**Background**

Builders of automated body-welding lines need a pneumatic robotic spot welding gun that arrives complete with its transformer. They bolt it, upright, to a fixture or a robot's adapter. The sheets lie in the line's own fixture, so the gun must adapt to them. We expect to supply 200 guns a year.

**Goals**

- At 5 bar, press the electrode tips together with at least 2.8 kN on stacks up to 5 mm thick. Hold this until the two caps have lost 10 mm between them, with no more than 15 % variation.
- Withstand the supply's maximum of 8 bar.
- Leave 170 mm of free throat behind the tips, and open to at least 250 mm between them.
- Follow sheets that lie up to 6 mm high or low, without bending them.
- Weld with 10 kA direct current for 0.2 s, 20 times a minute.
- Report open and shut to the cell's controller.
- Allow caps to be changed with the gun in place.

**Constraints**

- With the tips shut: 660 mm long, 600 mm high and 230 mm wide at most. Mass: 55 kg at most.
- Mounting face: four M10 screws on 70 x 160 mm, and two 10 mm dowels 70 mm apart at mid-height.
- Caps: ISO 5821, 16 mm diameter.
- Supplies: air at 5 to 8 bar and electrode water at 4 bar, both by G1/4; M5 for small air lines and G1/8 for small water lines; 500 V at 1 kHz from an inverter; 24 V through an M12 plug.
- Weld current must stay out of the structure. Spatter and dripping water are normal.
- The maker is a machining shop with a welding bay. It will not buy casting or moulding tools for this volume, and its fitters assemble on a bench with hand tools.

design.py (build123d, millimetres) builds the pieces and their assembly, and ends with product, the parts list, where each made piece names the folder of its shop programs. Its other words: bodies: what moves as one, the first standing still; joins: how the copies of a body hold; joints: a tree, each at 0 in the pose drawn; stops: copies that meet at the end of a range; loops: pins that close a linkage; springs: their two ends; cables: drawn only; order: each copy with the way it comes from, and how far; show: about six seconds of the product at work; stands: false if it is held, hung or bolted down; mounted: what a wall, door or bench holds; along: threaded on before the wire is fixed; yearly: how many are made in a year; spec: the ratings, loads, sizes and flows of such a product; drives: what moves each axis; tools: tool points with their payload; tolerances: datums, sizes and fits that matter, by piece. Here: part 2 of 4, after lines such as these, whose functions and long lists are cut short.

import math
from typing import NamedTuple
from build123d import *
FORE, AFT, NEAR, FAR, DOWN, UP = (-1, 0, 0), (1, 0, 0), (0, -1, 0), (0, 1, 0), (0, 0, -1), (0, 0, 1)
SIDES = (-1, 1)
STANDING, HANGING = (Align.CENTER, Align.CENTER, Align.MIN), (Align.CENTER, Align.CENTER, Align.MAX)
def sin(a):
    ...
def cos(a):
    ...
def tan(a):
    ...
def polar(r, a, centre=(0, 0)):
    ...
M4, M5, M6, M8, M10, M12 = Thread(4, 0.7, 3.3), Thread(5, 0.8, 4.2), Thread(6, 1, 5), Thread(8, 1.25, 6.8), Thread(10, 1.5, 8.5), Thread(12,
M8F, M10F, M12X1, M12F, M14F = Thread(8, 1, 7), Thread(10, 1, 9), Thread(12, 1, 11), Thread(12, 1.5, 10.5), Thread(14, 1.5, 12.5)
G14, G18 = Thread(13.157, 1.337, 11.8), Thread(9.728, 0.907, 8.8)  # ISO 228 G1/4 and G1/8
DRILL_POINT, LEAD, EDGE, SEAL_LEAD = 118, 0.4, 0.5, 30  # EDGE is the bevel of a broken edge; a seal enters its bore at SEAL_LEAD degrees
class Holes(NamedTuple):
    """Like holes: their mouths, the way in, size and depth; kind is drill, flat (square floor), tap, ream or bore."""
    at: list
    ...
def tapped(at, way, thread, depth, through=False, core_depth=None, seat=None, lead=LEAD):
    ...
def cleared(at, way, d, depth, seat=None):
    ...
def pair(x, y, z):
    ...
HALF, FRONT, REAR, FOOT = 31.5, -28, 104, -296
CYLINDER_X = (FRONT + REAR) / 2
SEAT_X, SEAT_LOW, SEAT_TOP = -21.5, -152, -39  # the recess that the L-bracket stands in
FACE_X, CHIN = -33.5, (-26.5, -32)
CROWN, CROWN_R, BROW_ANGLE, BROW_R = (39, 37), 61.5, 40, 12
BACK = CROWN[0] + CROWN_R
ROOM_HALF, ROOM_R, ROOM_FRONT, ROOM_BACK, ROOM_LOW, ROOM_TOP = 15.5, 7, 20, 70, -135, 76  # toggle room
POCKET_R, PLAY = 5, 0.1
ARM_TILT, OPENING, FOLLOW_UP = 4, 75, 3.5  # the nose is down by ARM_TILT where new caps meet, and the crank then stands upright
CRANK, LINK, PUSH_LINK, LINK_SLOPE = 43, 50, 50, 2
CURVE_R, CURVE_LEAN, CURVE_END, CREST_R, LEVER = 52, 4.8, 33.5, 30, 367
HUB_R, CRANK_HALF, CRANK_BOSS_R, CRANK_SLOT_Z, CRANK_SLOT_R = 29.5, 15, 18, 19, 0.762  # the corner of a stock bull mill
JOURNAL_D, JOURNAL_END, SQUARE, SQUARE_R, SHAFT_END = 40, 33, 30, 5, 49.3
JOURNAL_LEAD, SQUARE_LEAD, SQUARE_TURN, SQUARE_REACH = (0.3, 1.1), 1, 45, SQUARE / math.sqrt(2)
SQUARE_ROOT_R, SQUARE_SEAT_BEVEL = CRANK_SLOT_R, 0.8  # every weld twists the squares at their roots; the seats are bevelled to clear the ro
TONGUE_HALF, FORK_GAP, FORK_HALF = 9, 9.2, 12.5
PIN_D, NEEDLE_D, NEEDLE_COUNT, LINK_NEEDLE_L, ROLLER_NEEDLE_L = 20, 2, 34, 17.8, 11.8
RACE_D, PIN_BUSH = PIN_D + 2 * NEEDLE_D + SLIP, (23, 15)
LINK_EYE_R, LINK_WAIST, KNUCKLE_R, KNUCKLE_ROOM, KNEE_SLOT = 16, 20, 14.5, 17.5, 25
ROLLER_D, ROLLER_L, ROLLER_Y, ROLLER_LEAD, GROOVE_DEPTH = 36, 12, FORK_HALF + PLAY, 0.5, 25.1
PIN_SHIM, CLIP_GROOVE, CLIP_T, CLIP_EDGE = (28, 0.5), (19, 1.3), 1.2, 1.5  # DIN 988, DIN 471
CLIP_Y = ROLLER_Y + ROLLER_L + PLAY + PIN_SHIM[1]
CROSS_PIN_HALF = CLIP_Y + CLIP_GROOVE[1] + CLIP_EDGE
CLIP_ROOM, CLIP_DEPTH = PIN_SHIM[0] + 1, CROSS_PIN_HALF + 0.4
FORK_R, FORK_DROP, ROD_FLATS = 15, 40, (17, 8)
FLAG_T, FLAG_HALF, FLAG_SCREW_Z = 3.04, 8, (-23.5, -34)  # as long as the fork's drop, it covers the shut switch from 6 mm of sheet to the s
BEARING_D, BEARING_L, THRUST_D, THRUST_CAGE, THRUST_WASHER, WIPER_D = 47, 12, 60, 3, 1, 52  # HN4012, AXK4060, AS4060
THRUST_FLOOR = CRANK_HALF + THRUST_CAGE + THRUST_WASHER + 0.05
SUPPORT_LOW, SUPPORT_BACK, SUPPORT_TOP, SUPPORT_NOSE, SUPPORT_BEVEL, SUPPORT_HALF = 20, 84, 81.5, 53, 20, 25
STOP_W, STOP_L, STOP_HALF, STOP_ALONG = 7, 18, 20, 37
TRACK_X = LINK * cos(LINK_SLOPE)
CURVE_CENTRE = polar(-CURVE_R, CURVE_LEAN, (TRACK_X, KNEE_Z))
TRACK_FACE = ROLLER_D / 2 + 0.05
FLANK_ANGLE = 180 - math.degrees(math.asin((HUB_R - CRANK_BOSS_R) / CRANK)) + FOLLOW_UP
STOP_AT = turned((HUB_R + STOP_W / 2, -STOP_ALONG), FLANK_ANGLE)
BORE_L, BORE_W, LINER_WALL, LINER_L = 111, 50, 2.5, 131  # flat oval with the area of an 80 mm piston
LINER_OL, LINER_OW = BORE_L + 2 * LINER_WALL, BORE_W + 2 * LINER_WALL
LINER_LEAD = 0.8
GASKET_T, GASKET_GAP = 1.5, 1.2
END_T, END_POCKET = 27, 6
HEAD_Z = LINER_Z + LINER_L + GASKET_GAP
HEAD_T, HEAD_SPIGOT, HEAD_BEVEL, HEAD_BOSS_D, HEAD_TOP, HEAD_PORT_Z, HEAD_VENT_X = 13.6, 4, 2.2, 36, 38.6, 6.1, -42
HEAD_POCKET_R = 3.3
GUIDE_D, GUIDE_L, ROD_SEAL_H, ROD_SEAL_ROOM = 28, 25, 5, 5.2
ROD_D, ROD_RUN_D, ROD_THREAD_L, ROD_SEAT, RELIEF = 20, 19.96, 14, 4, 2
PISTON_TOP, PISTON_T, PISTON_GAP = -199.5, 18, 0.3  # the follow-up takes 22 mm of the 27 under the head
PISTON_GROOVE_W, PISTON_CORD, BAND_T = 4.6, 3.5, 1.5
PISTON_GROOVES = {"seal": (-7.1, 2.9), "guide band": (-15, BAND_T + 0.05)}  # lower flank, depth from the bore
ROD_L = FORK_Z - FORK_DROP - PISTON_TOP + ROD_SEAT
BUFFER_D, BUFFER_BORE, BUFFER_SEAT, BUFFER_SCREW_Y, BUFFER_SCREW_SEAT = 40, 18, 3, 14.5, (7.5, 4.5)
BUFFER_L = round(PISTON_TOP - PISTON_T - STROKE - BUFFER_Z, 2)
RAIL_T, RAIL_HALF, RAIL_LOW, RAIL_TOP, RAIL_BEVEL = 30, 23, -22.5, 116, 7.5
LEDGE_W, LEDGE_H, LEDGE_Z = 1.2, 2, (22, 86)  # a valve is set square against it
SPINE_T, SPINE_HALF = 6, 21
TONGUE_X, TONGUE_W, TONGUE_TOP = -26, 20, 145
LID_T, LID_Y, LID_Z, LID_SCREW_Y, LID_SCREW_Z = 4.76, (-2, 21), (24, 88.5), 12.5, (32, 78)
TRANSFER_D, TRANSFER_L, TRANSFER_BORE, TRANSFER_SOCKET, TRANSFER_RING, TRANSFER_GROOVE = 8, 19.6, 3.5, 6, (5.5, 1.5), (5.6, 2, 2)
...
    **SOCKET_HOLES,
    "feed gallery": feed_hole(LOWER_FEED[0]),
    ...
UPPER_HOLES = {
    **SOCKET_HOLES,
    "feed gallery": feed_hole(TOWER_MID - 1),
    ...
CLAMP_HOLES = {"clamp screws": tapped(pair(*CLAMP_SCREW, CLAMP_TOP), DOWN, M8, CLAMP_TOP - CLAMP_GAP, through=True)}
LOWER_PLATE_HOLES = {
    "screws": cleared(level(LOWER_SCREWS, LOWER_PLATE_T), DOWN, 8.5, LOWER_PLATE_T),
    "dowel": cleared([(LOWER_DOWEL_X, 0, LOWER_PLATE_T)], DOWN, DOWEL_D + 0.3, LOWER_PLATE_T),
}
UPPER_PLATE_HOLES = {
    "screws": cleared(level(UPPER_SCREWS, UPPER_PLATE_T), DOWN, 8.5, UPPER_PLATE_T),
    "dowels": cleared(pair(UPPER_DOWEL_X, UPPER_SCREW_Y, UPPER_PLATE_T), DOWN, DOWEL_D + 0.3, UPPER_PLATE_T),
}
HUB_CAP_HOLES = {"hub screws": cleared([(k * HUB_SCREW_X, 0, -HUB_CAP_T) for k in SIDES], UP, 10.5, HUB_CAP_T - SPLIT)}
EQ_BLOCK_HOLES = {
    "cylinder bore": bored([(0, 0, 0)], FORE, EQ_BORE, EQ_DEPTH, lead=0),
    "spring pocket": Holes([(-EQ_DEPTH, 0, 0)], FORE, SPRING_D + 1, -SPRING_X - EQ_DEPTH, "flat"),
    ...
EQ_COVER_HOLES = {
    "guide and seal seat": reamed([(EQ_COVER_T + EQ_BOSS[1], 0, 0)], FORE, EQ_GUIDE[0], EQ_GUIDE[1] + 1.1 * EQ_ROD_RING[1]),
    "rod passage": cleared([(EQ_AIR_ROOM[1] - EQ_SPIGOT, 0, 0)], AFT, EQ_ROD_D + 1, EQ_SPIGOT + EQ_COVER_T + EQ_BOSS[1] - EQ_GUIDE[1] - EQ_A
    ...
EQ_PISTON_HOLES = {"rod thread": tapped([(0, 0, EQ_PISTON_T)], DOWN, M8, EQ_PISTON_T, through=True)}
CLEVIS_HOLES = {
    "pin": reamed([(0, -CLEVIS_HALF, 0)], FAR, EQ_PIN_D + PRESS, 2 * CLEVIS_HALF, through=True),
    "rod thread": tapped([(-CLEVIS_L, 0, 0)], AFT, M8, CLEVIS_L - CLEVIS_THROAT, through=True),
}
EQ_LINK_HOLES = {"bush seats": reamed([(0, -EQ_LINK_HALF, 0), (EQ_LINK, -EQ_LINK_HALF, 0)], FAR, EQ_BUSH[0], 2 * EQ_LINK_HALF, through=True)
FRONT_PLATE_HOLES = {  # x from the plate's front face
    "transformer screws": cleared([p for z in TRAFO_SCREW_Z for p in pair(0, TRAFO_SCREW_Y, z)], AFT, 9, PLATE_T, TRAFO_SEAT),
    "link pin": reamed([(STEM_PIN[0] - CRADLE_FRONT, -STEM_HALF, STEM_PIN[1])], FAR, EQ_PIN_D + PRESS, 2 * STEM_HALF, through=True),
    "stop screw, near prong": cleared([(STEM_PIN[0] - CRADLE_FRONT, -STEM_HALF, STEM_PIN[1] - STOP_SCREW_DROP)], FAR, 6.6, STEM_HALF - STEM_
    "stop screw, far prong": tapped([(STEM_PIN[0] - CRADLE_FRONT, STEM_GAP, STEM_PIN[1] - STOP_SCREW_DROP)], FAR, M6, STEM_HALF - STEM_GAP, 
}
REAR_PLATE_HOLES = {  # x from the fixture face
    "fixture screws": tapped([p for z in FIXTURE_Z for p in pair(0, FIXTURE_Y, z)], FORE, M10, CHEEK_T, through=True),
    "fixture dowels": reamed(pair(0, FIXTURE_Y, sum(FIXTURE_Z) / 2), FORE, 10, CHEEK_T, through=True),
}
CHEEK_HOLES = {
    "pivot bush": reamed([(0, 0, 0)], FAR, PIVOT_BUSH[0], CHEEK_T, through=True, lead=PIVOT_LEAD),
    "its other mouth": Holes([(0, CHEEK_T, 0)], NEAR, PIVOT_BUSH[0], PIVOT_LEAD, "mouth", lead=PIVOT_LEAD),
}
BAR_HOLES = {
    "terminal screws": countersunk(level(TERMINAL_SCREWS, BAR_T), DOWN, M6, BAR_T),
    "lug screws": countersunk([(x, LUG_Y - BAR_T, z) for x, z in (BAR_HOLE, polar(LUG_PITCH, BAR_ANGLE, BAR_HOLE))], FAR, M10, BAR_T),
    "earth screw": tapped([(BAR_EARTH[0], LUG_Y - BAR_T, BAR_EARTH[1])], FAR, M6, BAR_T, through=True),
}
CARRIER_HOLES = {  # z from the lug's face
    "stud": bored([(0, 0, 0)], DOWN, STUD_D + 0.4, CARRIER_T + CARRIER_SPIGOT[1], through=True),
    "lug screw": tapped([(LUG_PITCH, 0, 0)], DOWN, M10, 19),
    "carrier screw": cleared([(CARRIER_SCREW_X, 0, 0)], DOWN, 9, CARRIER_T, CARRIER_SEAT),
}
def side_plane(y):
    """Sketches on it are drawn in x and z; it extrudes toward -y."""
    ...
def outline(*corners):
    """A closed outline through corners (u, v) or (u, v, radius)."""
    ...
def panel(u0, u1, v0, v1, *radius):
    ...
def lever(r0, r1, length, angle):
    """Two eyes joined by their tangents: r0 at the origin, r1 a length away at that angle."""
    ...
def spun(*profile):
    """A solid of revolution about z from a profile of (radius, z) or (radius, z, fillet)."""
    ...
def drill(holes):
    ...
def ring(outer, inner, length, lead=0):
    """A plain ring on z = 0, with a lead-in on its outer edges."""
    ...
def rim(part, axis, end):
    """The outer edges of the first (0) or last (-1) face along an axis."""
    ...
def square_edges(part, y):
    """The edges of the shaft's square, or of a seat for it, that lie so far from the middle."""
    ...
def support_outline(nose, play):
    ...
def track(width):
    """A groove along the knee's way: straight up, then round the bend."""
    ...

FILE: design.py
def shell(side, holes):
    apex = CROWN[1] + CROWN_R * tan((90 + BROW_ANGLE) / 2)
    profile = outline((FRONT, FOOT), (REAR, FOOT), (REAR, SEAT_LOW), (BACK, SEAT_LOW), (BACK, apex, CROWN_R), (FACE_X, apex - (BACK - FACE_X) * tan(BROW_ANGLE), BROW_R),
                      (FACE_X, CHIN[1]), (CHIN[0], SEAT_TOP), (SEAT_X, SEAT_TOP), (SEAT_X, SEAT_LOW), (FRONT, SEAT_LOW))
    crank_room = lever(HUB_R + 1, CRANK_BOSS_R + 1, CRANK, 90 + FOLLOW_UP)
    toggle_room = outline((-14, 20), (-14, 52), (-8, 63, ROOM_R), (ROOM_FRONT, ROOM_TOP, ROOM_R), (SUPPORT_NOSE, ROOM_TOP), (ROOM_BACK, 55), (ROOM_BACK, ROOM_LOW, ROOM_R), (ROOM_FRONT, ROOM_LOW), (ROOM_FRONT, 0))
    head_top = HEAD_Z + HEAD_T
    with BuildPart() as part:
        with BuildSketch(side_plane(0)):
            add(profile)
        extrude(amount=-side * HALF)
        chamfer(rim(part, Axis.Y, 0) + rim(part, Axis.Y, -1), EDGE)  # the inner ones make the seam
        with BuildSketch(side_plane(0)):  # room for crank, links and fork
            add([crank_room, toggle_room])
        extrude(amount=-side * ROOM_HALF, mode=Mode.SUBTRACT)
        with BuildSketch(side_plane(0)):  # seat of the axial bearing
            Circle(HUB_R + 1)
        extrude(amount=-side * THRUST_FLOOR, mode=Mode.SUBTRACT)
        with BuildSketch(side_plane(0)):  # roller groove and the support plate's pocket
            add([track(ROLLER_D + 2 * PLAY), support_outline(TRACK_X - 8, PLAY)])
        extrude(amount=-side * GROOVE_DEPTH, mode=Mode.SUBTRACT)
        with BuildSketch(side_plane(0)):  # way of the cross pins' circlips
            add(track(CLIP_ROOM))
        extrude(amount=-side * CLIP_DEPTH, mode=Mode.SUBTRACT)
        with BuildSketch(side_plane(0)):  # stop plate's pocket
            with Locations(STOP_AT):
                SlotOverall(STOP_L + 2 * PLAY, STOP_W + 2 * PLAY, rotation=FLANK_ANGLE + 90)
        extrude(amount=-side * (STOP_HALF + PLAY), mode=Mode.SUBTRACT)
        with BuildSketch(side_plane(0)):  # cartridge slot
            add(panel(ROOM_BACK - ROOM_R - 1, REAR, *SLOT_Z))
        extrude(amount=-side * SLOT_HALF, mode=Mode.SUBTRACT)
        with BuildSketch(Plane.XY.offset(FOOT)):  # bed of the liner, which also backs the upper gasket all round
            with Locations((CYLINDER_X, 0)):
                SlotOverall(LINER_OL + 2 * PLAY, LINER_OW + 2 * PLAY)
        extrude(amount=head_top - HEAD_T / 2 - FOOT, mode=Mode.SUBTRACT)
        with BuildSketch(side_plane(0)):  # pocket of the cylinder head's flange
            add(panel(CYLINDER_X - LINER_OL / 2 - 2 * PLAY, CYLINDER_X + LINER_OL / 2 + 2 * PLAY, HEAD_Z, head_top, HEAD_POCKET_R))
        extrude(amount=-side * (LINER_OW / 2 + PLAY), mode=Mode.SUBTRACT)
        with BuildSketch(side_plane(0)):  # pocket of its boss
            add(panel(CYLINDER_X - HEAD_BOSS_D / 2 - 1, CYLINDER_X + HEAD_BOSS_D / 2 + 1, head_top - 2 * POCKET_R, HEAD_Z + HEAD_TOP + POCKET_R, POCKET_R))
        extrude(amount=-side * (HEAD_BOSS_D / 2 + 1), mode=Mode.SUBTRACT)
        with BuildSketch(side_plane(0)):  # way of the upper transfer tube
            with Locations((FRONT, HEAD_Z + HEAD_PORT_Z)):
                Rectangle(2 * TRANSFER_L, TRANSFER_D + 1)
        extrude(amount=-side * (TRANSFER_D + 1) / 2, mode=Mode.SUBTRACT)
        drill(holes)
    return part.part


def make_near_shell(holes=NEAR_SHELL_HOLES):
    return shell(-1, holes)


def make_far_shell(holes=FAR_SHELL_HOLES):
    return shell(1, holes)


def make_rear_cover():
    """Rolled about the crown's centre, which is its origin."""
    outer, low = CROWN_R + COVER_T, COVER_LOW - CROWN[1]
    with BuildPart() as part:
        with BuildSketch(Plane.XZ):
            with BuildLine():
                inside, outside = CenterArc((0, 0), CROWN_R, 0, COVER_WRAP), CenterArc((0, 0), outer, 0, COVER_WRAP)
                Line(inside @ 1, outside @ 1)
                Polyline((CROWN_R, 0), (CROWN_R, low), (outer, low), (outer, 0))
            make_face()
        extrude(amount=COVER_HALF, both=True)
        drill(COVER_HOLES)
    return part.part


# ---------------------------------------------------------------- toggle
def make_crank_shaft(holes=SHAFT_HOLES, stock=0):
    """stock: what is left on the journals and thrust faces for grinding, which also cuts the journals' lead-ins."""
    r, (drop, run) = JOURNAL_D / 2, JOURNAL_LEAD
    with BuildPart() as part:
        with BuildSketch(Plane.XZ):
            add(lever(HUB_R, CRANK_BOSS_R, CRANK, 90))
        extrude(amount=CRANK_HALF + stock, both=True)
        with BuildSketch(Plane.XZ):
            Circle(r + stock)
        extrude(amount=JOURNAL_END, both=True)
        with BuildSketch(Plane.XZ):
            RectangleRounded(SQUARE, SQUARE, SQUARE_R, rotation=SQUARE_TURN + ARM_TILT)
        extrude(amount=SHAFT_END, both=True)
        fillet(square_edges(part, JOURNAL_END), SQUARE_ROOT_R)
        if not stock:
            with BuildSketch():
                for side in SIDES:  # each lead-in runs out past the journal's end, over the round at the square's corners
                    add(outline(*[(x, side * y) for x, y in ((r, JOURNAL_END - run), (r, JOURNAL_END + run), (r - 2 * drop, JOURNAL_END + run))][::side]))
            revolve(axis=Axis.Y, mode=Mode.SUBTRACT)
        chamfer(rim(part, Axis.Y, 0) + rim(part, Axis.Y, -1), SQUARE_LEAD)
        with BuildSketch(Plane.YZ):
            add(panel(-FORK_GAP, FORK_GAP, CRANK_SLOT_Z, 2 * CRANK, CRANK_SLOT_R))
        extrude(amount=HUB_R, both=True, mode=Mode.SUBTRACT)
        drill(holes)
    return part.part


def make_link(holes=LINK_HOLES):
    with BuildPart() as part:
        with BuildSketch(Plane.XZ) as shape:
            with Locations((0, 0), (-LINK, 0)):
                Circle(LINK_EYE_R)
            Rectangle(LINK, LINK_WAIST, align=(Align.MAX, Align.CENTER))
            fillet([v for v in shape.vertices() if abs(abs(v.Y) - LINK_WAIST / 2) < 0.01], ROOM_R)
        extrude(amount=TONGUE_HALF, both=True)
        drill(holes)
    return part.part


def make_push_link(holes=PUSH_LINK_HOLES):
    with BuildPart() as part:
        with BuildSketch(Plane.XZ):
            add(lever(KNUCKLE_R, KNUCKLE_R, PUSH_LINK, 90))
        extrude(amount=FORK_HALF, both=True)
        with Locations(*pair(0, TONGUE_HALF + FORK_HALF / 2, KNUCKLE_ROOM)):  # the tongue
            Box(PUSH_LINK, FORK_HALF, PUSH_LINK, align=HANGING, mode=Mode.SUBTRACT)
        with Locations((0, 0, PUSH_LINK - KNEE_SLOT)):  # the link folds into it in the follow-up
            Box(PUSH_LINK, 2 * FORK_GAP, PUSH_LINK, align=STANDING, mode=Mode.SUBTRACT)
        drill(holes)
    return part.part


def make_fork(holes=FORK_HOLES):
    front = CYLINDER_X - TRACK_X - ROD_D / 2
    with BuildPart() as part:
        with BuildSketch(Plane.XZ):
            with BuildLine():
                eye = CenterArc((0, 0), FORK_R, 0, 170)
                Polyline(eye @ 1, (front, 4 - FORK_DROP), (front, -FORK_DROP), (FORK_R, -FORK_DROP), eye @ 0)
            make_face()
        extrude(amount=FORK_HALF, both=True)
        with Locations((0, 0, -KNUCKLE_ROOM)):
            Box(PUSH_LINK, 2 * FORK_GAP, PUSH_LINK, align=STANDING, mode=Mode.SUBTRACT)
        drill(holes)
    return part.part


def make_switch_flag(holes=FLAG_HOLES):
    with BuildPart() as part:
        with BuildSketch(Plane.YZ):
            add(panel(-FLAG_HALF, FLAG_HALF, -FORK_DROP, 0, 1))
        extrude(amount=FLAG_T)
        drill(holes)
    return part.part


def make_cross_pin(stock=0):
    """Its circlips keep the rollers on, and the pin in the middle."""
    root, width = CLIP_GROOVE
    with BuildPart() as part:
        with Locations((0, 0, -CROSS_PIN_HALF)):
            add(ring(PIN_D + 2 * stock, 0, 2 * CROSS_PIN_HALF, EDGE + stock))
        with Locations((0, 0, CLIP_Y), (0, 0, -CLIP_Y - width)):
            add(ring(2 * PIN_D, root, width), mode=Mode.SUBTRACT)
    return part.part


def make_roller(stock=0):
    r, bore, lead, mouth = ROLLER_D / 2 + stock, RACE_D / 2 - stock, ROLLER_LEAD + stock, LEAD / 2 + stock
    return spun((bore + mouth, 0), (r - lead, 0), (r, lead), (r, ROLLER_L - lead), (r - lead, ROLLER_L), (bore + mouth, ROLLER_L), (bore, ROLLER_L - mouth), (bore, mouth))


def make_support_plate(holes=SUPPORT_HOLES, stock=0):
    """Its face is the rollers' track: straight up, then over a low crest into the bend."""
    face = TRACK_FACE - stock
    with BuildPart() as part:
        with BuildSketch(Plane.XZ) as shape:
            add(support_outline(SUPPORT_NOSE, 0))
            with Locations(Location(CURVE_CENTRE, 180)):
                Circle(CURVE_R + face, mode=Mode.SUBTRACT)
            add(panel(0, TRACK_X + face, 0, CURVE_CENTRE[1]), mode=Mode.SUBTRACT)
            fillet(shape.vertices().sort_by_distance((TRACK_X + face, CURVE_CENTRE[1] - CURVE_R * sin(CURVE_LEAN), 0))[0], CREST_R)
        extrude(amount=SUPPORT_HALF, both=True)
        chamfer(rim(part, Axis.Y, 0) + rim(part, Axis.Y, -1), LEAD + stock / 2)
        drill(holes)
    return part.part


def make_stop_plate():
    with BuildPart() as part:
        with BuildSketch(Plane.XZ):
            SlotOverall(STOP_L, STOP_W)
        extrude(amount=STOP_HALF, both=True)
        chamfer(rim(part, Axis.Y, 0) + rim(part, Axis.Y, -1), EDGE)
    return part.part


# ---------------------------------------------------------------- main cylinder
def liner_ring(height):
    with BuildPart() as part:
        with BuildSketch():
            SlotOverall(LINER_OL, LINER_OW)
            SlotOverall(BORE_L, BORE_W, mode=Mode.SUBTRACT)
        extrude(amount=height)
    return part.part


def make_liner():
    with BuildPart() as part:
        add(liner_ring(LINER_L))
        chamfer(rim(part, Axis.Z, -1), EDGE)
        with BuildSketch():  # lead-in for the piston's seal
            SlotOverall(BORE_L + 2 * LINER_LEAD, BORE_W + 2 * LINER_LEAD)
        extrude(amount=2 * LINER_LEAD / tan(SEAL_LEAD), taper=SEAL_LEAD, mode=Mode.SUBTRACT)
    return part.part


def make_liner_gasket():
    return liner_ring(GASKET_T)


def make_cylinder_head(holes=HEAD_HOLES):
    with BuildPart() as part:
        with BuildSketch():
            SlotOverall(LINER_OL, LINER_OW)
        extrude(amount=HEAD_T)
        chamfer(part.edges().group_by(Axis.Z)[-1], HEAD_BEVEL)
        with BuildSketch():  # spigot in the liner
            SlotOverall(BORE_L - 2 * PISTON_GAP, BORE_W - 2 * PISTON_GAP)
        extrude(amount=-HEAD_SPIGOT)
        Cylinder(HEAD_BOSS_D / 2, HEAD_TOP, align=STANDING)
        drill(holes)
    return part.part


def make_piston(holes=PISTON_HOLES):
    with BuildPart() as part:
        with BuildSketch():
            SlotOverall(BORE_L - 2 * PISTON_GAP, BORE_W - 2 * PISTON_GAP)
        extrude(amount=-PISTON_T)
        for z, depth in PISTON_GROOVES.values():
            with BuildSketch(Plane.XY.offset(z)):
                SlotOverall(LINER_OL, LINER_OW)
                SlotOverall(BORE_L - 2 * depth, BORE_W - 2 * depth, mode=Mode.SUBTRACT)
            extrude(amount=PISTON_GROOVE_W, mode=Mode.SUBTRACT)
        drill(holes)
    return part.part


def thread_end(thread, length, start, way):
    """Profile of a threaded stub from its shoulder to its tip: relief, thread, chamfer."""
    r, root = thread.d / 2, thread.d / 2 - 0.75 * thread.pitch
    return [(root, start), (root, start + way * RELIEF), (r, start + way * RELIEF), (r, start + way * (length - thread.pitch * 0.75)), (root, start + way * length), (0, start + way * length)]


def make_piston_rod(holes=ROD_HOLES):
    r = ROD_RUN_D / 2
    with BuildPart() as part:
        add(spun((0, 0), (r - 0.55, 0), (r, 1.5), (r, ROD_L - 0.5), (r - 0.5, ROD_L), *thread_end(M12X1, ROD_THREAD_L, ROD_L, 1)))
        with Locations(*pair(0, (ROD_FLATS[0] + ROD_D) / 2, ROD_L)):  # spanner flats, which never reach the seal
            Box(ROD_D, ROD_D, ROD_FLATS[1], align=HANGING, mode=Mode.SUBTRACT)
        drill(holes)
    return part.part


def make_buffer(holes=BUFFER_HOLES):
    with BuildPart() as part:
        add(ring(BUFFER_D - 2 * PLAY, BUFFER_BORE, BUFFER_L, 0.5))
        drill(holes)
    return part.part


def make_end_plate(holes=END_HOLES):
    with BuildPart() as part:
        Box(2 * END_HALF, 2 * HALF, END_T, align=HANGING)
        with BuildSketch():
            SlotOverall(LINER_OL + 2 * PLAY, LINER_OW + 2 * PLAY)
        extrude(amount=-END_POCKET, mode=Mode.SUBTRACT)
        drill(holes)
    return part.part


def make_air_rail(holes=RAIL_HOLES):
    with BuildPart() as part:
        with BuildSketch(Plane.YZ.offset(-RAIL_T)):
            add(outline((-RAIL_HALF, RAIL_LOW + RAIL_BEVEL), (RAIL_BEVEL - RAIL_HALF, RAIL_LOW), (RAIL_HALF, RAIL_LOW), (RAIL_HALF, RAIL_TOP), (-RAIL_HALF, RAIL_TOP)))
        extrude(amount=RAIL_T - SPINE_T)
        with BuildSketch(Plane.YZ.offset(-RAIL_T)):
            add(panel(-RAIL_HALF, LEDGE_W - RAIL_HALF, *LEDGE_Z))
        extrude(amount=-LEDGE_H)
        with BuildSketch(Plane.YZ):  # the spine stands it off the end plate's plug
            add(panel(-SPINE_HALF, SPINE_HALF, 0, RAIL_TOP))
        extrude(amount=-SPINE_T)
        with BuildSketch(Plane.YZ):  # the tongue reaches up behind the bracket
            add(panel(-TONGUE_W / 2, TONGUE_W / 2, RAIL_TOP, TONGUE_TOP))
        extrude(amount=TONGUE_X)
        drill(holes)
    return part.part


def make_rail_cover(holes=LID_HOLES):
    with BuildPart() as part:
        with BuildSketch(Plane.YZ):
            add(panel(*LID_Y, *LID_Z))
        extrude(amount=-LID_T)
        drill(holes)
    return part.part


def make_transfer_tube():
    root, width, land = TRANSFER_GROOVE
    with BuildPart() as part:
        add(ring(TRANSFER_D - 0.1, TRANSFER_BORE, TRANSFER_L, 0.4))
        for z in (land, TRANSFER_L - land - width):
            add(Pos(0, 0, z) * ring(TRANSFER_D, root, width), mode=Mode.SUBTRACT)
    return part.part


# ---------------------------------------------------------------- arm
def square_seat():
    with BuildSketch() as shape:
        RectangleRounded(SQUARE, SQUARE, SQUARE_SEAT_R, rotation=SQUARE_TURN)
    return shape.sketch


def arm_plate(side, holes):
    profile = outline((-LEG_HALF, SPLIT), (LEG_HALF, SPLIT), (LEG_HALF, NOSE_TOP - (LEG_HALF - NOSE_END) * tan(ARM_SLOPE), ARM_HEEL_R), (NOSE_END, NOSE_TOP), (NOSE_X, NOSE_TOP),
                      (NOSE_X, NOSE_LOW), (-LEG_HALF, NOSE_LOW + (LEG_HALF + NOSE_X) * tan(ARM_SLOPE), ARM_THROAT_R))
    with BuildPart() as part:
        with BuildSketch(side_plane(side * ARM_IN)):
            add(profile)
            add(square_seat(), mode=Mode.SUBTRACT)
            if side > 0:  # seat of the lug carrier's spigot
                with Locations(ARM_STUD):
                    Circle(CARRIER_SPIGOT[0] / 2 + PLAY, mode=Mode.SUBTRACT)
        extrude(amount=-side * ARM_T)
        with BuildSketch(side_plane(side * ARM_IN)):  # the nose reaches in over the holder
            add(profile)
            add(panel(NOSE_X - 1, NOSE_BLOCK_END, NOSE_SEAT, NOSE_TOP + 1), mode=Mode.INTERSECT)
        extrude(amount=side * (ARM_IN - NOSE_IN))
        outer, inner = (0, -1)[::-side]
        chamfer(rim(part, Axis.Y, outer), EDGE)
        chamfer(rim(part, Axis.Y, inner), NOSE_BEVEL)
        chamfer(square_edges(part, ARM_IN), SQUARE_SEAT_BEVEL)
        drill(holes)
    return part.part


def make_near_arm_plate(holes=NEAR_ARM_HOLES):
    return arm_plate(-1, holes)


def make_far_arm_plate(holes=FAR_ARM_HOLES):
    return arm_plate(1, holes)


def make_hub_cap(holes=HUB_CAP_HOLES):
    half, low = HUB_HUMP
    with BuildPart() as part:
        with BuildSketch(Plane.XZ) as shape:
            add(panel(-LEG_HALF, LEG_HALF, -HUB_CAP_T, -SPLIT))
            add(panel(-half, half, -low, -SPLIT))
            fillet([shape.vertices().sort_by_distance((k * half, -HUB_CAP_T, 0))[0] for k in SIDES], HUB_STEP_R)
            add(square_seat(), mode=Mode.SUBTRACT)
        extrude(amount=ARM_T / 2, both=True)
        chamfer(square_edges(part, ARM_T / 2), SQUARE_SEAT_BEVEL)
        drill(holes)
    return part.part


def make_pivot_sleeve():
    return ring(PIVOT_D - 0.03, PIVOT_BORE, PIVOT_L, 0.4)


# ---------------------------------------------------------------- bracket, holders and shanks
def make_bracket(holes=BRACKET_HOLES):
    with BuildPart() as part:
        with BuildSketch(Plane.XZ):
            add(outline((SHELF_X, BRACKET_LOW), (BRACKET_HEEL, BRACKET_LOW), (BRACKET_HEEL, 0), (0, 0), (0, BRACKET_TOP), (-BRACKET_T, BRACKET_TOP), (-BRACKET_T, SHELF_Z, BRACKET_R), (SHELF_X, SHELF_Z)))
        extrude(amount=BRACKET_HALF, both=True)
        chamfer(part.edges().filter_by(Axis.Z).group_by(Axis.X)[0], SHELF_BEVEL)
        with BuildSketch(Plane.XY.offset(BRACKET_LOW)):  # room for the rail's tongue
            add(panel(BRACKET_HEEL + TONGUE_X - 1, 2 * POCKET_R, -TONGUE_W / 2 - POCKET_R, TONGUE_W / 2 + POCKET_R, POCKET_R))
        extrude(amount=TONGUE_ROOM_Z - BRACKET_LOW, mode=Mode.SUBTRACT)
        drill(holes)
    return part.part


def cross(ridge, rib, half):
    """Plan of a holder's ridge and cross rib, which leave room for the four sleeves."""
    right = [(ridge[0], RIDGE_HALF), (rib[0], RIDGE_HALF, RIDGE_R), (rib[0], half), (rib[1], half), (rib[1], RIDGE_HALF, RIDGE_R), (ridge[1], RIDGE_HALF)]
    return outline(*right, *[(x, -y, *r) for x, y, *r in reversed(right)])


def shank_groove():
    return Plane.YZ.offset(SHANK_GROOVE_X) * ring(SHANK_GROOVE[0], 0, SHANK_GROOVE[1])


def make_lower_holder(holes=LOWER_HOLES):
    with BuildPart() as part:
        with BuildSketch(Plane.XZ):
            add(outline((0, LOWER_BASE), (LOWER_L, LOWER_BASE), (LOWER_L, LOWER_TOP), (LOWER_RIDGE_X, LOWER_TOP), (STEP_L, LOWER_SEAT), (STEP_L, 0, STEP_R), (0, 0)))
        extrude(amount=LOWER_HALF, both=True)
        chamfer(part.edges().filter_by(Axis.Z).group_by(Axis.X)[0], LOWER_BEVEL)
        with BuildSketch(Plane.XY.offset(LOWER_SEAT)):
            add(panel(0, LOWER_L, -LOWER_HALF, LOWER_HALF))
            add(cross((0, LOWER_L), LOWER_RIB, LOWER_HALF), mode=Mode.SUBTRACT)
        extrude(amount=LOWER_TOP - LOWER_SEAT, mode=Mode.SUBTRACT)
        drill(holes)
        if holes:
            add(shank_groove(), mode=Mode.SUBTRACT)
    return part.part


def make_upper_holder(holes=UPPER_HOLES):
    lip_x, lip_y, lip_z = UPPER_LIP
    with BuildPart() as part:
        with BuildSketch(Plane.XZ):
            add(outline((0, 0), (STEP_L, 0, STEP_R), (STEP_L, UPPER_BASE), (UPPER_TAIL[0], UPPER_BASE), (UPPER_L, UPPER_TAIL[1]), (UPPER_L, TOWER_HEEL), (TOWER_X[1], TOWER_WAIST, 20),
                        (TOWER_X[1], TOWER_TOP), (TOWER_X[0], TOWER_TOP), (TOWER_X[0], UPPER_TOP), (0, UPPER_TOP)))
        extrude(amount=UPPER_HALF, both=True)
        with BuildSketch(Plane.XY.offset(UPPER_BASE)):
            add(cross(UPPER_RIDGE, UPPER_RIB, UPPER_HALF))
        extrude(amount=UPPER_RIB_Z - UPPER_BASE)
        with BuildSketch(Plane.XY.offset(UPPER_REAR_SEAT)):  # the rear sleeves sit deeper
            add(panel(UPPER_RIB[1], UPPER_L, -UPPER_HALF, UPPER_HALF))
            add(cross(UPPER_RIDGE, UPPER_RIB, UPPER_HALF), mode=Mode.SUBTRACT)
        extrude(amount=UPPER_BASE - UPPER_REAR_SEAT, mode=Mode.SUBTRACT)
        with BuildSketch(Plane.XY.offset(lip_z)):  # seats of the clamp screws
            for side in SIDES:
                add(outline((0, side * lip_y), (lip_x, side * lip_y, POCKET_R), (lip_x, side * UPPER_HALF), (0, side * UPPER_HALF)))
        extrude(amount=UPPER_TOP - lip_z, mode=Mode.SUBTRACT)
        drill(holes)
        if holes:
            add(shank_groove(), mode=Mode.SUBTRACT)
    return part.part


def make_shank_clamp(holes=CLAMP_HOLES):
    back = STEP_L - CLAMP_GAP
    with BuildPart() as part:
        with BuildSketch(Plane.XZ):
            add(panel(CLAMP_GAP, back, CLAMP_GAP, CLAMP_TOP))
        extrude(amount=CLAMP_HALF, both=True)
        chamfer(part.edges().filter_by(Axis.Y).group_by(Axis.X)[-1], CLAMP_BEVEL)
        with BuildSketch(Plane.YZ):
            Circle(SHANK_D / 2)
        extrude(amount=STEP_L, mode=Mode.SUBTRACT)
        drill(holes)
    return part.part


def insulator(x, half, thickness, holes):
    with BuildPart() as part:
        with BuildSketch():
            add(panel(*x, -half, half, 1))
        extrude(amount=thickness)
        drill(holes)
    return part.part


def make_lower_insulator(holes=LOWER_PLATE_HOLES):
    return insulator(LOWER_PLATE_X, LOWER_HALF, LOWER_PLATE_T, holes)


def make_upper_insulator(holes=UPPER_PLATE_HOLES):
    return insulator(UPPER_PLATE_X, UPPER_HALF + 1, UPPER_PLATE_T, holes)


def make_insulating_sleeve():
    tube = SLEEVE_HOLE / 2 - 0.1
    with BuildPart() as part:
        with BuildSketch(Plane.XZ):
            with BuildLine():
                barrel = TangentArc((SLEEVE_D / 2, SLEEVE_FLOOR), (SLEEVE_TOP_D / 2, SLEEVE_H), tangent=(0, 1))
                Polyline(barrel @ 1, (SLEEVE_CUP / 2, SLEEVE_H), (SLEEVE_CUP / 2, SLEEVE_FLOOR), (SLEEVE_BORE / 2, SLEEVE_FLOOR), (SLEEVE_BORE / 2, -SLEEVE_TUBE),
                         (tube - 0.3, -SLEEVE_TUBE), (tube, 0.3 - SLEEVE_TUBE), (tube, 0), (SLEEVE_D / 2, 0), barrel @ 0)
            make_face()
        revolve(axis=Axis.Z)
        groove_d, width, depth = SLEEVE_GROOVE
        with Locations((0, 0, SLEEVE_H - depth)):  # for the lid's bead
            Cylinder(groove_d / 2, width, align=STANDING, mode=Mode.SUBTRACT)
    return part.part

def make_sleeve_lid(slit=True):
    r, bore, (cuts, width) = SLEEVE_LID_D / 2, SLEEVE_LID_BORE / 2, SLEEVE_LID_SLITS
    with BuildPart() as part:
        add(spun((0, 0), (bore, 0), (bore, -SLEEVE_LID_PLUG), *SLEEVE_LID_SKIRT, (r, 0), (r, SLEEVE_LID_T, 1.3), (0, SLEEVE_LID_T)))
        if slit:
            with PolarLocations(0, cuts, angular_range=180):
                Box(SLEEVE_LID_D, width, SLEEVE_LID_PLUG, align=HANGING, mode=Mode.SUBTRACT)
    return part.part


def make_tube_ferrule():
    with BuildPart() as part:
        add(ring(FEED_D + 0.04, TUBE_BORE, FERRULE_L, LEAD))
        drill({"funnel and grip": Holes([(0, 0, 0)], UP, FERRULE_BORE, FERRULE_GRIP, "flat", lead=(FERRULE_FUNNEL - FERRULE_BORE) / 2)})
    return part.part


def make_current_stud():
    return ring(STUD_D, STUD_BORE, STUD_L, EDGE)


def make_lug_spacer():
    return ring(STUD_D, STUD_BORE, SPACER_L, EDGE)


def make_lug_carrier(holes=CARRIER_HOLES):
    """It insulates the arm's stud, and takes the jumper's pull and twist off the current joint."""
    with BuildPart() as part:
        with BuildSketch():
            add(lever(*CARRIER_R, CARRIER_SCREW_X, 0))
        extrude(amount=-CARRIER_T)
        Cylinder(CARRIER_SPIGOT[0] / 2, CARRIER_T + CARRIER_SPIGOT[1], align=HANGING)
        chamfer(rim(part, Axis.Z, 0), EDGE)
        drill(holes)
    return part.part


def make_pole_bar(holes=BAR_HOLES):
    """It lies on a terminal, whose middle is its origin, and hangs down beyond the far cheek."""
    inner, near = LUG_Y - BAR_T, -TERMINAL / 2
    with BuildPart() as part:
        with BuildSketch(Plane.YZ):
            add(outline((near, 0), (inner, 0, BAR_R), (inner, -BAR_DROP), (LUG_Y, -BAR_DROP), (LUG_Y, BAR_T, BAR_R + BAR_T), (near, BAR_T)))
        extrude(amount=TERMINAL / 2, both=True)
        drill(holes)
    return part.part


def bent_tube(d, bore, start, bend_x, angle, leg):
    """A tube that runs forward from x = start, bends up (down, for a negative angle) and goes on for leg."""
    with BuildPart() as part:
        with BuildLine(Plane.XZ) as path:
            Line((start, 0), (bend_x, 0))
            JernArc((bend_x, 0), (-1, 0), BEND_R, -angle)
            PolarLine(polar(BEND_R, math.copysign(90, -angle) - angle, (bend_x, math.copysign(BEND_R, angle))), leg, 180 - angle)
        with BuildSketch(Plane.YZ.offset(start)):
            Circle(d / 2)
            Circle(bore / 2, mode=Mode.SUBTRACT)
        sweep(path=path.wire())
    return part.part


def cap_seat(shoulder_r):
    """Profile of a shank's end: its shoulder and the 1:10 cone; z = 0 is the cap's mouth."""
    return [(shoulder_r, -NECK), (CONE_D / 2 + NECK / 20, -NECK), (CONE_D / 2 - CONE_IN / 20, CONE_IN)]


LOWER_BEND = (LOWER_LEG_X + BEND_R, 90)
LOWER_LEG = LOWER_CAP_Z - BEND_R
LOWER_CAP = Pos(LOWER_LEG_X, 0, LOWER_CAP_Z)
UPPER_CAP = Pos(UPPER_TIP[0], 0, UPPER_TIP[1]) * Rot(0, 270 - UPPER_BEND, 0) * Pos(0, 0, -CAP_L)


def lower_flats():
    """Plan of the lower shank's front: as wide as the cap at the leg, widening to the full bar."""
    lean = math.degrees(math.atan((SHANK_D / 2 - LOWER_HEEL_R) / (LOWER_FLAT_END - LOWER_LEG_X)))
    reach = SHANK_IN - LOWER_LEG_X + SHANK_D
    return Pos(LOWER_LEG_X, 0) * lever(LOWER_HEEL_R, LOWER_HEEL_R + reach * sin(lean), reach, 0)


def lower_leg():
    """The turned leg with its blend, on a disc that is wider than the bend."""
    r, blend = CAP_D / 2, LOWER_BLEND_Z - LOWER_BLEND_R - LOWER_CAP_Z
    return spun((0, blend - 1), (LOWER_SWING_R, blend - 1), (LOWER_SWING_R, blend), (r, blend, LOWER_BLEND_R), *cap_seat(r), (0, CONE_IN))


def make_lower_shank():
    waste = Pos(0, 0, LOWER_BLEND_Z - LOWER_BLEND_R - LOWER_CAP_Z) * ring(2 * LOWER_SWING_R - 1, 0, LOWER_CAP_Z) - lower_leg()
    with BuildPart() as part:
        add(bent_tube(SHANK_D, SHANK_BORE, SHANK_IN, *LOWER_BEND, LOWER_LEG + CONE_IN))
        chamfer(rim(part, Axis.X, -1), SHANK_LEAD)
        add(LOWER_CAP * waste, mode=Mode.SUBTRACT)
        with BuildSketch(Plane.XY.offset(-SHANK_D)):
            add(panel(LOWER_LEG_X - SHANK_D, LOWER_FLAT_END + 5, -SHANK_D, SHANK_D))
            add(lower_flats(), mode=Mode.SUBTRACT)
        extrude(amount=SHANK_D + LOWER_BLEND_Z, mode=Mode.SUBTRACT)
    return part.part


def upper_leg():
    root, bore = UPPER_LAND - UPPER_LEG, SHANK_BORE / 2
    return spun((bore, root), (SHANK_D / 2, root), *cap_seat(UPPER_END_D / 2), (bore, CONE_IN))


def make_upper_shank():
    with BuildPart() as part:
        add(bent_tube(SHANK_D, SHANK_BORE, SHANK_IN, UPPER_BEND_X, -UPPER_BEND, UPPER_LAND))
        chamfer(rim(part, Axis.X, -1), SHANK_LEAD)
        add(UPPER_CAP * upper_leg())
    return part.part


# ---------------------------------------------------------------- equaliser
def make_equaliser_block(holes=EQ_BLOCK_HOLES):
    with BuildPart() as part:
        Box(EQ_L, 2 * EQ_HALF, EQ_H, align=(Align.MAX, Align.CENTER, Align.CENTER))
        with BuildSketch(Plane.XY.offset(-EQ_H / 2)):  # notches for the screw heads, open to the front and sides
            for side in SIDES:
                inner, outer = side * (EQ_SCREW_Y - EQ_NOTCH / 2), side * (EQ_HALF + 1)
                front, rear = (x + EQ_NOTCH / 2 for x in EQ_SCREW_X)
                add(outline((-EQ_L - 1, inner), (front, inner, POCKET_R), (front, outer), (-EQ_L - 1, outer)))
                add(outline((rear - EQ_NOTCH, inner, POCKET_R), (rear, inner, POCKET_R), (rear, outer), (rear - EQ_NOTCH, outer)))
        extrude(amount=EQ_NOTCH_DEPTH, mode=Mode.SUBTRACT)
        drill(holes)
        if holes:
            with BuildSketch(Plane.YZ):  # lead-in for the seals
                Circle(EQ_BORE / 2 + EQ_BORE_LEAD)
            extrude(amount=-2 * EQ_BORE_LEAD / tan(SEAL_LEAD), taper=SEAL_LEAD, mode=Mode.SUBTRACT)
    return part.part


def make_equaliser_cover(holes=EQ_COVER_HOLES):
    with BuildPart() as part:
        Box(EQ_COVER_T, 2 * EQ_HALF, EQ_H, align=(Align.MIN, Align.CENTER, Align.CENTER))
        with BuildSketch(Plane.YZ):
            Circle(EQ_BORE / 2 - 0.05)
        extrude(amount=-EQ_SPIGOT)
        with BuildSketch(Plane.YZ.offset(EQ_COVER_GROOVE_X)):
            Circle(EQ_BORE / 2)
            Circle(EQ_COVER_GROOVE[0] / 2, mode=Mode.SUBTRACT)
        extrude(amount=-EQ_COVER_GROOVE[1], mode=Mode.SUBTRACT)
        with BuildSketch(Plane.YZ.offset(EQ_COVER_T)):
            Circle(EQ_BOSS[0] / 2)
        extrude(amount=EQ_BOSS[1])
        drill(holes)
    return part.part


def make_equaliser_piston(holes=EQ_PISTON_HOLES):
    root, width = EQ_PISTON_GROOVE
    with BuildPart() as part:
        add(ring(EQ_BORE - 0.1, 0, EQ_PISTON_T, 0.5))
        add(Pos(0, 0, (EQ_PISTON_T - width) / 2) * ring(EQ_BORE, root, width), mode=Mode.SUBTRACT)
        drill(holes)
    return part.part


def make_equaliser_rod():
    r = EQ_ROD_RUN_D / 2
    return spun(*thread_end(M8, EQ_THREAD_L[0], 0, -1)[::-1], (r - 0.4, 0), (r, 1), (r, EQ_ROD_L - 1), (r - 0.4, EQ_ROD_L), *thread_end(M8, EQ_THREAD_L[1], EQ_ROD_L, 1))


def make_equaliser_spring():
    return ring(SPRING_D, SPRING_D - 2 * SPRING_WIRE, SPRING_FITTED)


def make_clevis(holes=CLEVIS_HOLES):
    with BuildPart() as part:
        with BuildSketch(Plane.XZ):
            Circle(CLEVIS_R)
            Rectangle(CLEVIS_L, 2 * CLEVIS_R, align=(Align.MAX, Align.CENTER))
        extrude(amount=CLEVIS_HALF, both=True)
        with Locations((-CLEVIS_THROAT, 0, 0)):
            Box(2 * CLEVIS_L, 2 * CLEVIS_GAP, 2 * CLEVIS_L, align=(Align.MIN, Align.CENTER, Align.CENTER), mode=Mode.SUBTRACT)
        drill(holes)
    return part.part


def make_equaliser_link(holes=EQ_LINK_HOLES):
    small, big = EQ_LINK_R
    with BuildPart() as part:
        with BuildSketch(Plane.XZ) as shape:
            add(lever(small, big, EQ_LINK, 0))
            add(panel(-small, EQ_LINK + big, 0, big), mode=Mode.SUBTRACT)  # its back is waisted
            add(lever(small, small, EQ_LINK, 0))
            with Locations((EQ_LINK, 0)):
                Circle(big)
            fillet(shape.vertices().sort_by_distance((EQ_LINK - small, small, 0))[0], EQ_LINK_BLEND)
            with BuildLine() as swing:  # the notch for the stop screw
                CenterArc((EQ_LINK, 0), STOP_SCREW_DROP, 270 - EQ_LINK_SLOPE - EQ_LINK_SWING, 2 * EQ_LINK_SWING)
            SlotArc(swing.wire(), 7, mode=Mode.SUBTRACT)
        extrude(amount=EQ_LINK_HALF, both=True)
        drill(holes)
    return part.part


# ---------------------------------------------------------------- cradle
def cheek_outline():
    upper, lower = CHEEK_SLOPES
    apex = polar(CHEEK_R / sin((lower - upper) / 2), 180 - (lower + upper) / 2)
    return outline((*apex, CHEEK_R), (CRADLE_FRONT, -(CRADLE_FRONT * sin(lower) + CHEEK_R) / cos(lower), CHEEK_BLEND), (CRADLE_FRONT, CRADLE_LOW), (CRADLE_BACK, CRADLE_LOW), (CRADLE_BACK, CRADLE_TOP),
                   ((CHEEK_R - CRADLE_TOP * cos(upper)) / sin(upper), CRADLE_TOP, 2 * CHEEK_BLEND))


def make_cheek(holes=CHEEK_HOLES):
    with BuildPart() as part:
        with BuildSketch(Plane.XZ):
            add(cheek_outline())
        extrude(amount=-CHEEK_T)
        drill(holes)
    return part.part


def make_front_plate(holes=FRONT_PLATE_HOLES):
    high, low = JOGGLE_Z
    right = [(CHEEK_IN, CRADLE_TOP), (CHEEK_IN, SHOULDER_Z), (STEM_HALF, SHOULDER_Z, SHOULDER_R), (STEM_HALF, STEM_LOW), (STEM_GAP, STEM_LOW), (STEM_GAP, STEM_SLOT_TOP, POCKET_R)]
    with BuildPart() as part:
        with BuildSketch(Plane.YZ):
            add(outline(*right, *[(-y, *rest) for y, *rest in reversed(right)]))
            with Locations((0, sum(WINDOW_Z) / 2)):
                SlotOverall(WINDOW_Z[1] - WINDOW_Z[0], WINDOW_W, rotation=90, mode=Mode.SUBTRACT)
        extrude(amount=PLATE_T + JOGGLE)
        with BuildSketch(Plane.XZ):  # the leg is joggled back at its foot
            add(outline((0, CRADLE_TOP), (0, high - 5), (JOGGLE, low, JOGGLE), (JOGGLE, STEM_LOW), (PLATE_T + JOGGLE, STEM_LOW), (PLATE_T + JOGGLE, low), (PLATE_T, high, JOGGLE), (PLATE_T, CRADLE_TOP)))
        extrude(amount=CHEEK_IN, both=True, mode=Mode.INTERSECT)
        drill(holes)
    return part.part


def make_rear_plate(holes=REAR_PLATE_HOLES):
    with BuildPart() as part:
        with BuildSketch(Plane.YZ):
            add(panel(-CHEEK_IN, CHEEK_IN, CRADLE_LOW, CRADLE_TOP))
        extrude(amount=-CHEEK_T)
        drill(holes)
    return part.part


# ---------------------------------------------------------------- sensor cartridge
SWITCH_Y = CARTRIDGE_FLOOR - SWITCH
SWITCH_SCREWS = [(SWITCH_X, SWITCH_Z[0] - SWITCH_EYE * 2), (SWITCH_X, SWITCH_Z[1] + SWITCH_EYE * 2)]
BOARD_SCREWS = [(BOARD_AT[0], BOARD_AT[1] + k * BOARD_HOLE_Z) for k in SIDES]
SOCKET_D_BACK, SOCKET_BACK = 12, 12


def make_cartridge():
    low, top, half = SLOT_Z[0] + 0.3, SLOT_Z[1] - 0.3, SLOT_HALF - 0.3
    with BuildPart() as part:
        with BuildSketch(Plane.YZ):
            add(panel(-FLANGE_HALF, FLANGE_HALF, low - FLANGE_LAP, top + FLANGE_LAP, 4))
        extrude(amount=FLANGE_T)
        with BuildSketch(Plane.XZ):
            add(panel(-CARTRIDGE_DEPTH, 0, low, top))
        extrude(amount=half, both=True)
        with BuildSketch(side_plane(CARTRIDGE_FLOOR)):  # the tray, open to the toggle room
            add(panel(-CARTRIDGE_DEPTH, 0, low + CARTRIDGE_WALL, top - CARTRIDGE_WALL))
        extrude(amount=2 * SLOT_HALF, mode=Mode.SUBTRACT)
        with BuildSketch(side_plane(CARTRIDGE_FLOOR)):  # the board's posts
            with Locations(*BOARD_SCREWS):
                Circle(2.75)
        extrude(amount=CARTRIDGE_FLOOR - BOARD_Y)
        with BuildSketch(side_plane(CARTRIDGE_FLOOR)):  # the rib that keeps the switches square
            back = SWITCH_X + SWITCH / 2 + PLAY
            add(panel(back, back + SWITCH_RIB[0], low, top))
        extrude(amount=SWITCH_RIB[1])
        steps, pitch = SWITCH_STEPS  # a row of holes sets the open switch for smaller openings
        row = [(SWITCH_X, SWITCH_SCREWS[1][1] + k * pitch) for k in range(1, steps + 1)]
        drill({"switch and board screws": cleared([(x, half, z) for x, z in SWITCH_SCREWS + row + BOARD_SCREWS], NEAR, 1.7, half - BOARD_Y),
               "plug": Holes([(FLANGE_T, 0, SOCKET_Z)], FORE, SOCKET_D_BACK + 0.3, SOCKET_BACK + 1, "flat"),
               "light pipes": cleared([(FLANGE_T, LAMP_Y, z) for z in LAMP_Z], FORE, LAMP_D + 0.1, FLANGE_T),
               "screw": cleared([(FLANGE_T, *CARTRIDGE_SCREW)], FORE, 5.5, FLANGE_T)})
    return part.part


def make_sensor_board():
    with BuildPart() as part:
        with BuildSketch():
            Rectangle(BOARD_W, BOARD_L)
            with Locations((0, BOARD_HOLE_Z), (0, -BOARD_HOLE_Z)):
                Circle(BOARD_HOLE_D / 2, mode=Mode.SUBTRACT)
        extrude(amount=BOARD_T)
    return part.part


# ---------------------------------------------------------------- bought pieces
CAP_HEADS = {4: (7, 3), 5: (8.5, 4), 6: (10, 5), 8: (13, 6), 10: (16, 8), 12: (18, 10)}  # ISO 4762: head, key
SUNK_KEYS = {4: 2.5, 5: 3, 6: 4, 10: 6}  # ISO 10642


def keyed(blank, top, key, depth):
    with BuildPart() as part:
        add(blank)
        with BuildSketch(Plane.XY.offset(top)):
            RegularPolygon(key / 2, 6, major_radius=False)
        extrude(amount=-depth, mode=Mode.SUBTRACT)
    return part.part


def shank_profile(d, length):
    return [(0, -length), (d / 2 - 0.6, -length), (d / 2, 0.6 - length)]


def make_cap_screw(d, length):
    head, key = CAP_HEADS[d]
    return keyed(spun(*shank_profile(d, length), (d / 2, 0), (head / 2, 0), (head / 2, 0.9 * d), (head / 2 - 0.1 * d, d), (0, d)), d, key, 0.55 * d)


def make_countersunk_screw(d, length):
    return keyed(spun(*shank_profile(d, length), (d / 2, -0.62 * d), (1.12 * d, 0), (0, 0)), 0, SUNK_KEYS[d], 0.44 * d)


def make_nut():
    with BuildPart() as part:  # ISO 4032 M10
        with BuildSketch():
            RegularPolygon(8, 6, major_radius=False)
        extrude(amount=8.4)
        add(spun((5, 0), (8, 0), (9.3, 1), (9.3, 7.4), (8, 8.4), (5, 8.4)), mode=Mode.INTERSECT)
    return part.part


def make_tapping_screw(length):
    with BuildPart() as part:
        add(spun((0, -length), (0.2, -length), (1.1, 1.8 - length), (1.1, 0), (2.1, 0), (2.1, 1.8, 0.9), (0, 1.8)))
        with Locations(Pos(0, 0, 1.8), Location((0, 0, 1.8), (0, 0, 90))):
            Box(2.2, 0.5, 1, align=HANGING, mode=Mode.SUBTRACT)
    return part.part


def make_blanking_plug(thread, length):
    r = thread.d / 2
    return keyed(spun(*shank_profile(thread.d, length), (r, -0.3), (r - 0.3, 0), (0, 0)), 0, thread.d / 2, 3)


def make_port_plug():
    return keyed(spun(*shank_profile(M12F.d, 12), (M12F.d / 2, 0), (8.5, 0), (8.5, 3, 1), (0, 3)), 3, 6, 7)  # DIN 908


def make_dowel(d, length):
    return ring(d, 0, length, d / 10 if d < 12 else 0.8)


def make_pull_dowel():
    with BuildPart() as part:  # ISO 8735
        add(make_dowel(8, 40))
        drill({"thread for the puller": tapped([(0, 0, 0)], UP, M5, 8)})
    return part.part


def make_circlip():
    inner, width, lug, gap = CLIP_GROOVE[0] / 2, 2.6, 4, 3.6
    with BuildPart() as part:
        with BuildSketch():
            with Locations((0, 0.2 * width)):
                Circle(inner + 0.8 * width)  # it thins toward its lugs
            Rectangle(gap + 2 * lug, inner + lug, align=(Align.CENTER, Align.MAX))
            Circle(inner + lug, mode=Mode.INTERSECT)
            Circle(inner, mode=Mode.SUBTRACT)
            Rectangle(gap, inner + 2 * lug, align=(Align.CENTER, Align.MAX), mode=Mode.SUBTRACT)
            with Locations(*[polar(inner + lug / 2, 270 + side * 19) for side in SIDES]):
                Circle(1, mode=Mode.SUBTRACT)
        extrude(amount=CLIP_T)
    return part.part


def make_o_ring(bore, cord):
    with BuildPart() as part:
        Torus((bore + cord) / 2, cord / 2)
    return part.part


def make_piston_seal():
    inset = PISTON_GROOVES["seal"][1] / 2
    with BuildPart() as part:
        with BuildSketch(mode=Mode.PRIVATE) as groove:
            SlotOverall(BORE_L - 2 * inset, BORE_W - 2 * inset)
        with BuildSketch(Plane.YZ):
            with Locations((BORE_W / 2 - inset, 0)):
                Circle(PISTON_CORD / 2)
        sweep(path=groove.wire())
    return part.part


def make_guide_band():
    depth = PISTON_GROOVES["guide band"][1]
    with BuildPart() as part:
        with BuildSketch():
            SlotOverall(BORE_L - 2 * (depth - BAND_T), BORE_W - 2 * (depth - BAND_T))
            SlotOverall(BORE_L - 2 * depth, BORE_W - 2 * depth, mode=Mode.SUBTRACT)
            with Locations((0, BORE_W / 2)):  # the gap between its ends
                Rectangle(2, 4 * depth, mode=Mode.SUBTRACT)
        extrude(amount=PISTON_GROOVE_W - 0.2)
    return part.part


def make_rod_seal():
    r, w, h, lip = ROD_D / 2, (GUIDE_D - ROD_D) / 2, ROD_SEAL_H, 0.35  # the lips are drawn free, that far into rod and seat
    return spun((r + 0.07 * w, 0), (r + 0.93 * w, 0), (r + 0.95 * w, 0.4 * h), (r + w + lip, 0.82 * h), (r + 0.88 * w, h), (r + 0.7 * w, h), (r + w / 2, 0.55 * h), (r + 0.3 * w, h), (r + 0.12 * w, h), (r - lip, 0.82 * h), (r + 0.05 * w, 0.4 * h))


def make_needle_cup(bore, outer, length):
    r, lip = outer / 2, bore / 2 + 0.4
    return spun((lip, 0), (r, 0, 0.8), (r, length, 0.8), (lip, length), (lip, length - 1), (r - 1, length - 1), (r - 1, 1), (lip, 1))


def make_needles(bore, needle, length, count):
    """A full row about z = 0, drawn joined by a thin ring."""
    middle = (bore + needle) / 2
    with BuildPart() as part:
        add(Pos(0, 0, 1 - length / 2) * ring(2 * middle + 0.4 * needle, 2 * middle - 0.4 * needle, length - 2))
        with PolarLocations(middle, count):
            Cylinder(needle / 2 - 0.01, length)
    return part.part


def make_thrust_cage():
    middle = (JOURNAL_D + THRUST_D) / 4
    with BuildPart() as part:
        add(Pos(0, 0, 0.6) * ring(THRUST_D - 0.4, JOURNAL_D + 0.1, THRUST_CAGE - 1.2))
        with Locations((0, 0, THRUST_CAGE / 2)), PolarLocations(middle, 24):
            Cylinder(THRUST_CAGE / 2 - 0.01, 6.8, rotation=(0, 90, 0))
    return part.part


def make_pivot_bush():
    r, length, flange = PIVOT_BUSH[0] / 2, PIVOT_BUSH[1], PIVOT_BUSH[2] / 2
    return spun((PIVOT_D / 2, 1 - length), (r - 0.2, 1 - length), (r, 1.6 - length), (r, 0), (flange, 0), (flange, 1), (PIVOT_D / 2, 1, 0.9))


def make_electrode_cap():
    r, mouth = CAP_D / 2, CONE_D / 2
    with BuildPart() as part:
        with BuildSketch(Plane.XZ):
            with BuildLine():
                dome = RadiusArc((CAP_FACE / 2, CAP_L), (r, CAP_L - math.sqrt(r ** 2 - CAP_FACE ** 2 / 4)), r)
                Polyline(dome @ 1, (r, 0), (mouth, 0), (mouth - CAP_SOCKET / 20, CAP_SOCKET), (0, CAP_SOCKET + 2), (0, CAP_L), dome @ 0)
            make_face()
        revolve(axis=Axis.Z)
    return part.part


def make_lower_water_tube():
    return bent_tube(TUBE_D, TUBE_BORE, FERRULE_X + FERRULE_GRIP, *LOWER_BEND, LOWER_LEG + CONE_IN)


def make_upper_water_tube():
    return bent_tube(TUBE_D, TUBE_BORE, FERRULE_X + FERRULE_GRIP, UPPER_BEND_X, -UPPER_BEND, UPPER_LEG + CONE_IN)


def make_thread_insert():
    r, bore = M14F.d / 2, M10.d / 2
    return spun((bore, 0), (bore, -INSERT_L), (r - 0.6, -INSERT_L), (r, 0.6 - INSERT_L), (r, -0.6), (r - 0.6, 0))


def make_cable_lug():
    """The end of a water-cooled jumper. The palm lies on z = 0 round its first hole; the barrel points along x."""
    with BuildPart() as part:
        with BuildSketch():
            add(panel(-LUG_W / 2, LUG_PORT_X, -LUG_W / 2, LUG_W / 2, 5))
            with Locations((0, 0), (LUG_PITCH, 0)):
                Circle(LUG_HOLE / 2, mode=Mode.SUBTRACT)
        extrude(amount=LUG_T)
        with BuildSketch(Plane.YZ.offset(LUG_NECK)):
            with Locations((0, LUG_AXIS)):
                Circle(LUG_D / 2)
        extrude(amount=LUG_L - LUG_NECK)
        drill({"hose socket": Holes([(LUG_L, 0, LUG_AXIS)], FORE, JUMPER_D + 0.4, LUG_SOCKET, "flat"),
               "water way": Holes([(LUG_L, 0, LUG_AXIS)], FORE, 6, LUG_L - LUG_PORT_X),
               "water port G1/8": tapped([(LUG_PORT_X, 0, LUG_AXIS + LUG_D / 2)], DOWN, G18, 9, core_depth=LUG_D / 2)})
    return part.part


def make_ring_terminal():
    """The palm lies on z = 0 round its hole; the wire leaves along x."""
    with BuildPart() as part:
        with BuildSketch():
            add(lever(RING_W / 2, RING_TUBE / 2 - 0.5, RING_L - RING_BARREL - 2, 0))
            Circle(RING_HOLE / 2, mode=Mode.SUBTRACT)
        extrude(amount=RING_T)
        with BuildSketch(Plane.YZ.offset(RING_L)):
            with Locations((0, RING_TUBE / 2 + PLAY)):
                Circle(RING_TUBE / 2)
        extrude(amount=-RING_BARREL - 2)
        drill({"barrel": Holes([(RING_L, 0, RING_TUBE / 2 + PLAY)], FORE, RING_BORE, RING_BARREL, "flat")})
    return part.part


def make_lock_washer():
    with BuildPart() as part:
        add(ring(*EARTH_WASHER))
        Box(EARTH_WASHER[0], SPLIT_GAP, EARTH_WASHER[2], align=(Align.MIN, Align.CENTER, Align.MIN), mode=Mode.SUBTRACT)
    return part.part


def make_switch():
    """Senses toward -x at its origin; its lead leaves at -z."""
    with BuildPart() as part:
        with BuildSketch(Plane.XZ):
            add(panel(-SWITCH / 2, SWITCH / 2, SWITCH_EYE - SWITCH_L, SWITCH_EYE, 0.5))
            with Locations((0, -2 * SWITCH_EYE)):
                Circle(1.25, mode=Mode.SUBTRACT)
        extrude(amount=SWITCH / 2, both=True)
    return part.part


def make_sensor_plug():
    with BuildPart() as part:  # IEC 61076-2-101, M12, A-coded
        add(spun((0, -SOCKET_BACK), (SOCKET_D_BACK / 2, -SOCKET_BACK), (SOCKET_D_BACK / 2, 0), (8.5, 0), (8.5, 3), (6, 3), (6, 13), (4.2, 13), (4.2, 4), (0, 4)))
        with Locations((0, 0, 4)):
            with PolarLocations(2.5, 4, 45):
                Cylinder(0.5, 7, align=STANDING)
            with Locations((4, 0, 0)):
                Box(1.4, 1.4, 9, align=STANDING)
    return part.part


def make_light_pipe():
    return spun((0, -FLANGE_T - 1), (LAMP_D / 2, -FLANGE_T - 1), (LAMP_D / 2, 0), (2, 0), (2, 0.8, 0.6), (0, 0.8))


# The transformer is one bought unit; its origin is the middle of the top edge of its front face.
TRAFO_WALLS, TRAFO_FLOOR, TRAFO_EDGE_R, POTTING = (18, 6), 8, 1.5, 3  # resin that thick parts all live metal from the case
TRAFO_ROOM = (TRAFO_WALLS[0], TRAFO_L - TRAFO_WALLS[1], TRAFO_WALLS[1] - TRAFO_W / 2, TRAFO_W / 2 - TRAFO_WALLS[1])
LIVE_ROOM = [v + k * POTTING for v, k in zip(TRAFO_ROOM, (1, -1, 1, -1))]
RECTIFIER_Z, CORE_Z, CORE_LEG, CORE_HALF = -80, TRAFO_FLOOR - TRAFO_H, 26, 20
TRAFO_HOLES = {
    "mounting screws": tapped([p for z in TRAFO_SCREW_Z for p in pair(0, TRAFO_SCREW_Y, z - TRAFO_TOP)], AFT, M8, 12),
    "earth screw": tapped([(*EARTH_AT, -TRAFO_H - EARTH_BOSS[1])], UP, M6, 8),
}


def block(x0, x1, y0, y1, z0, z1):
    with BuildPart() as part:
        with Locations((x0, y0, z0)):
            Box(x1 - x0, y1 - y0, z1 - z0, align=Align.MIN)
    return part.part
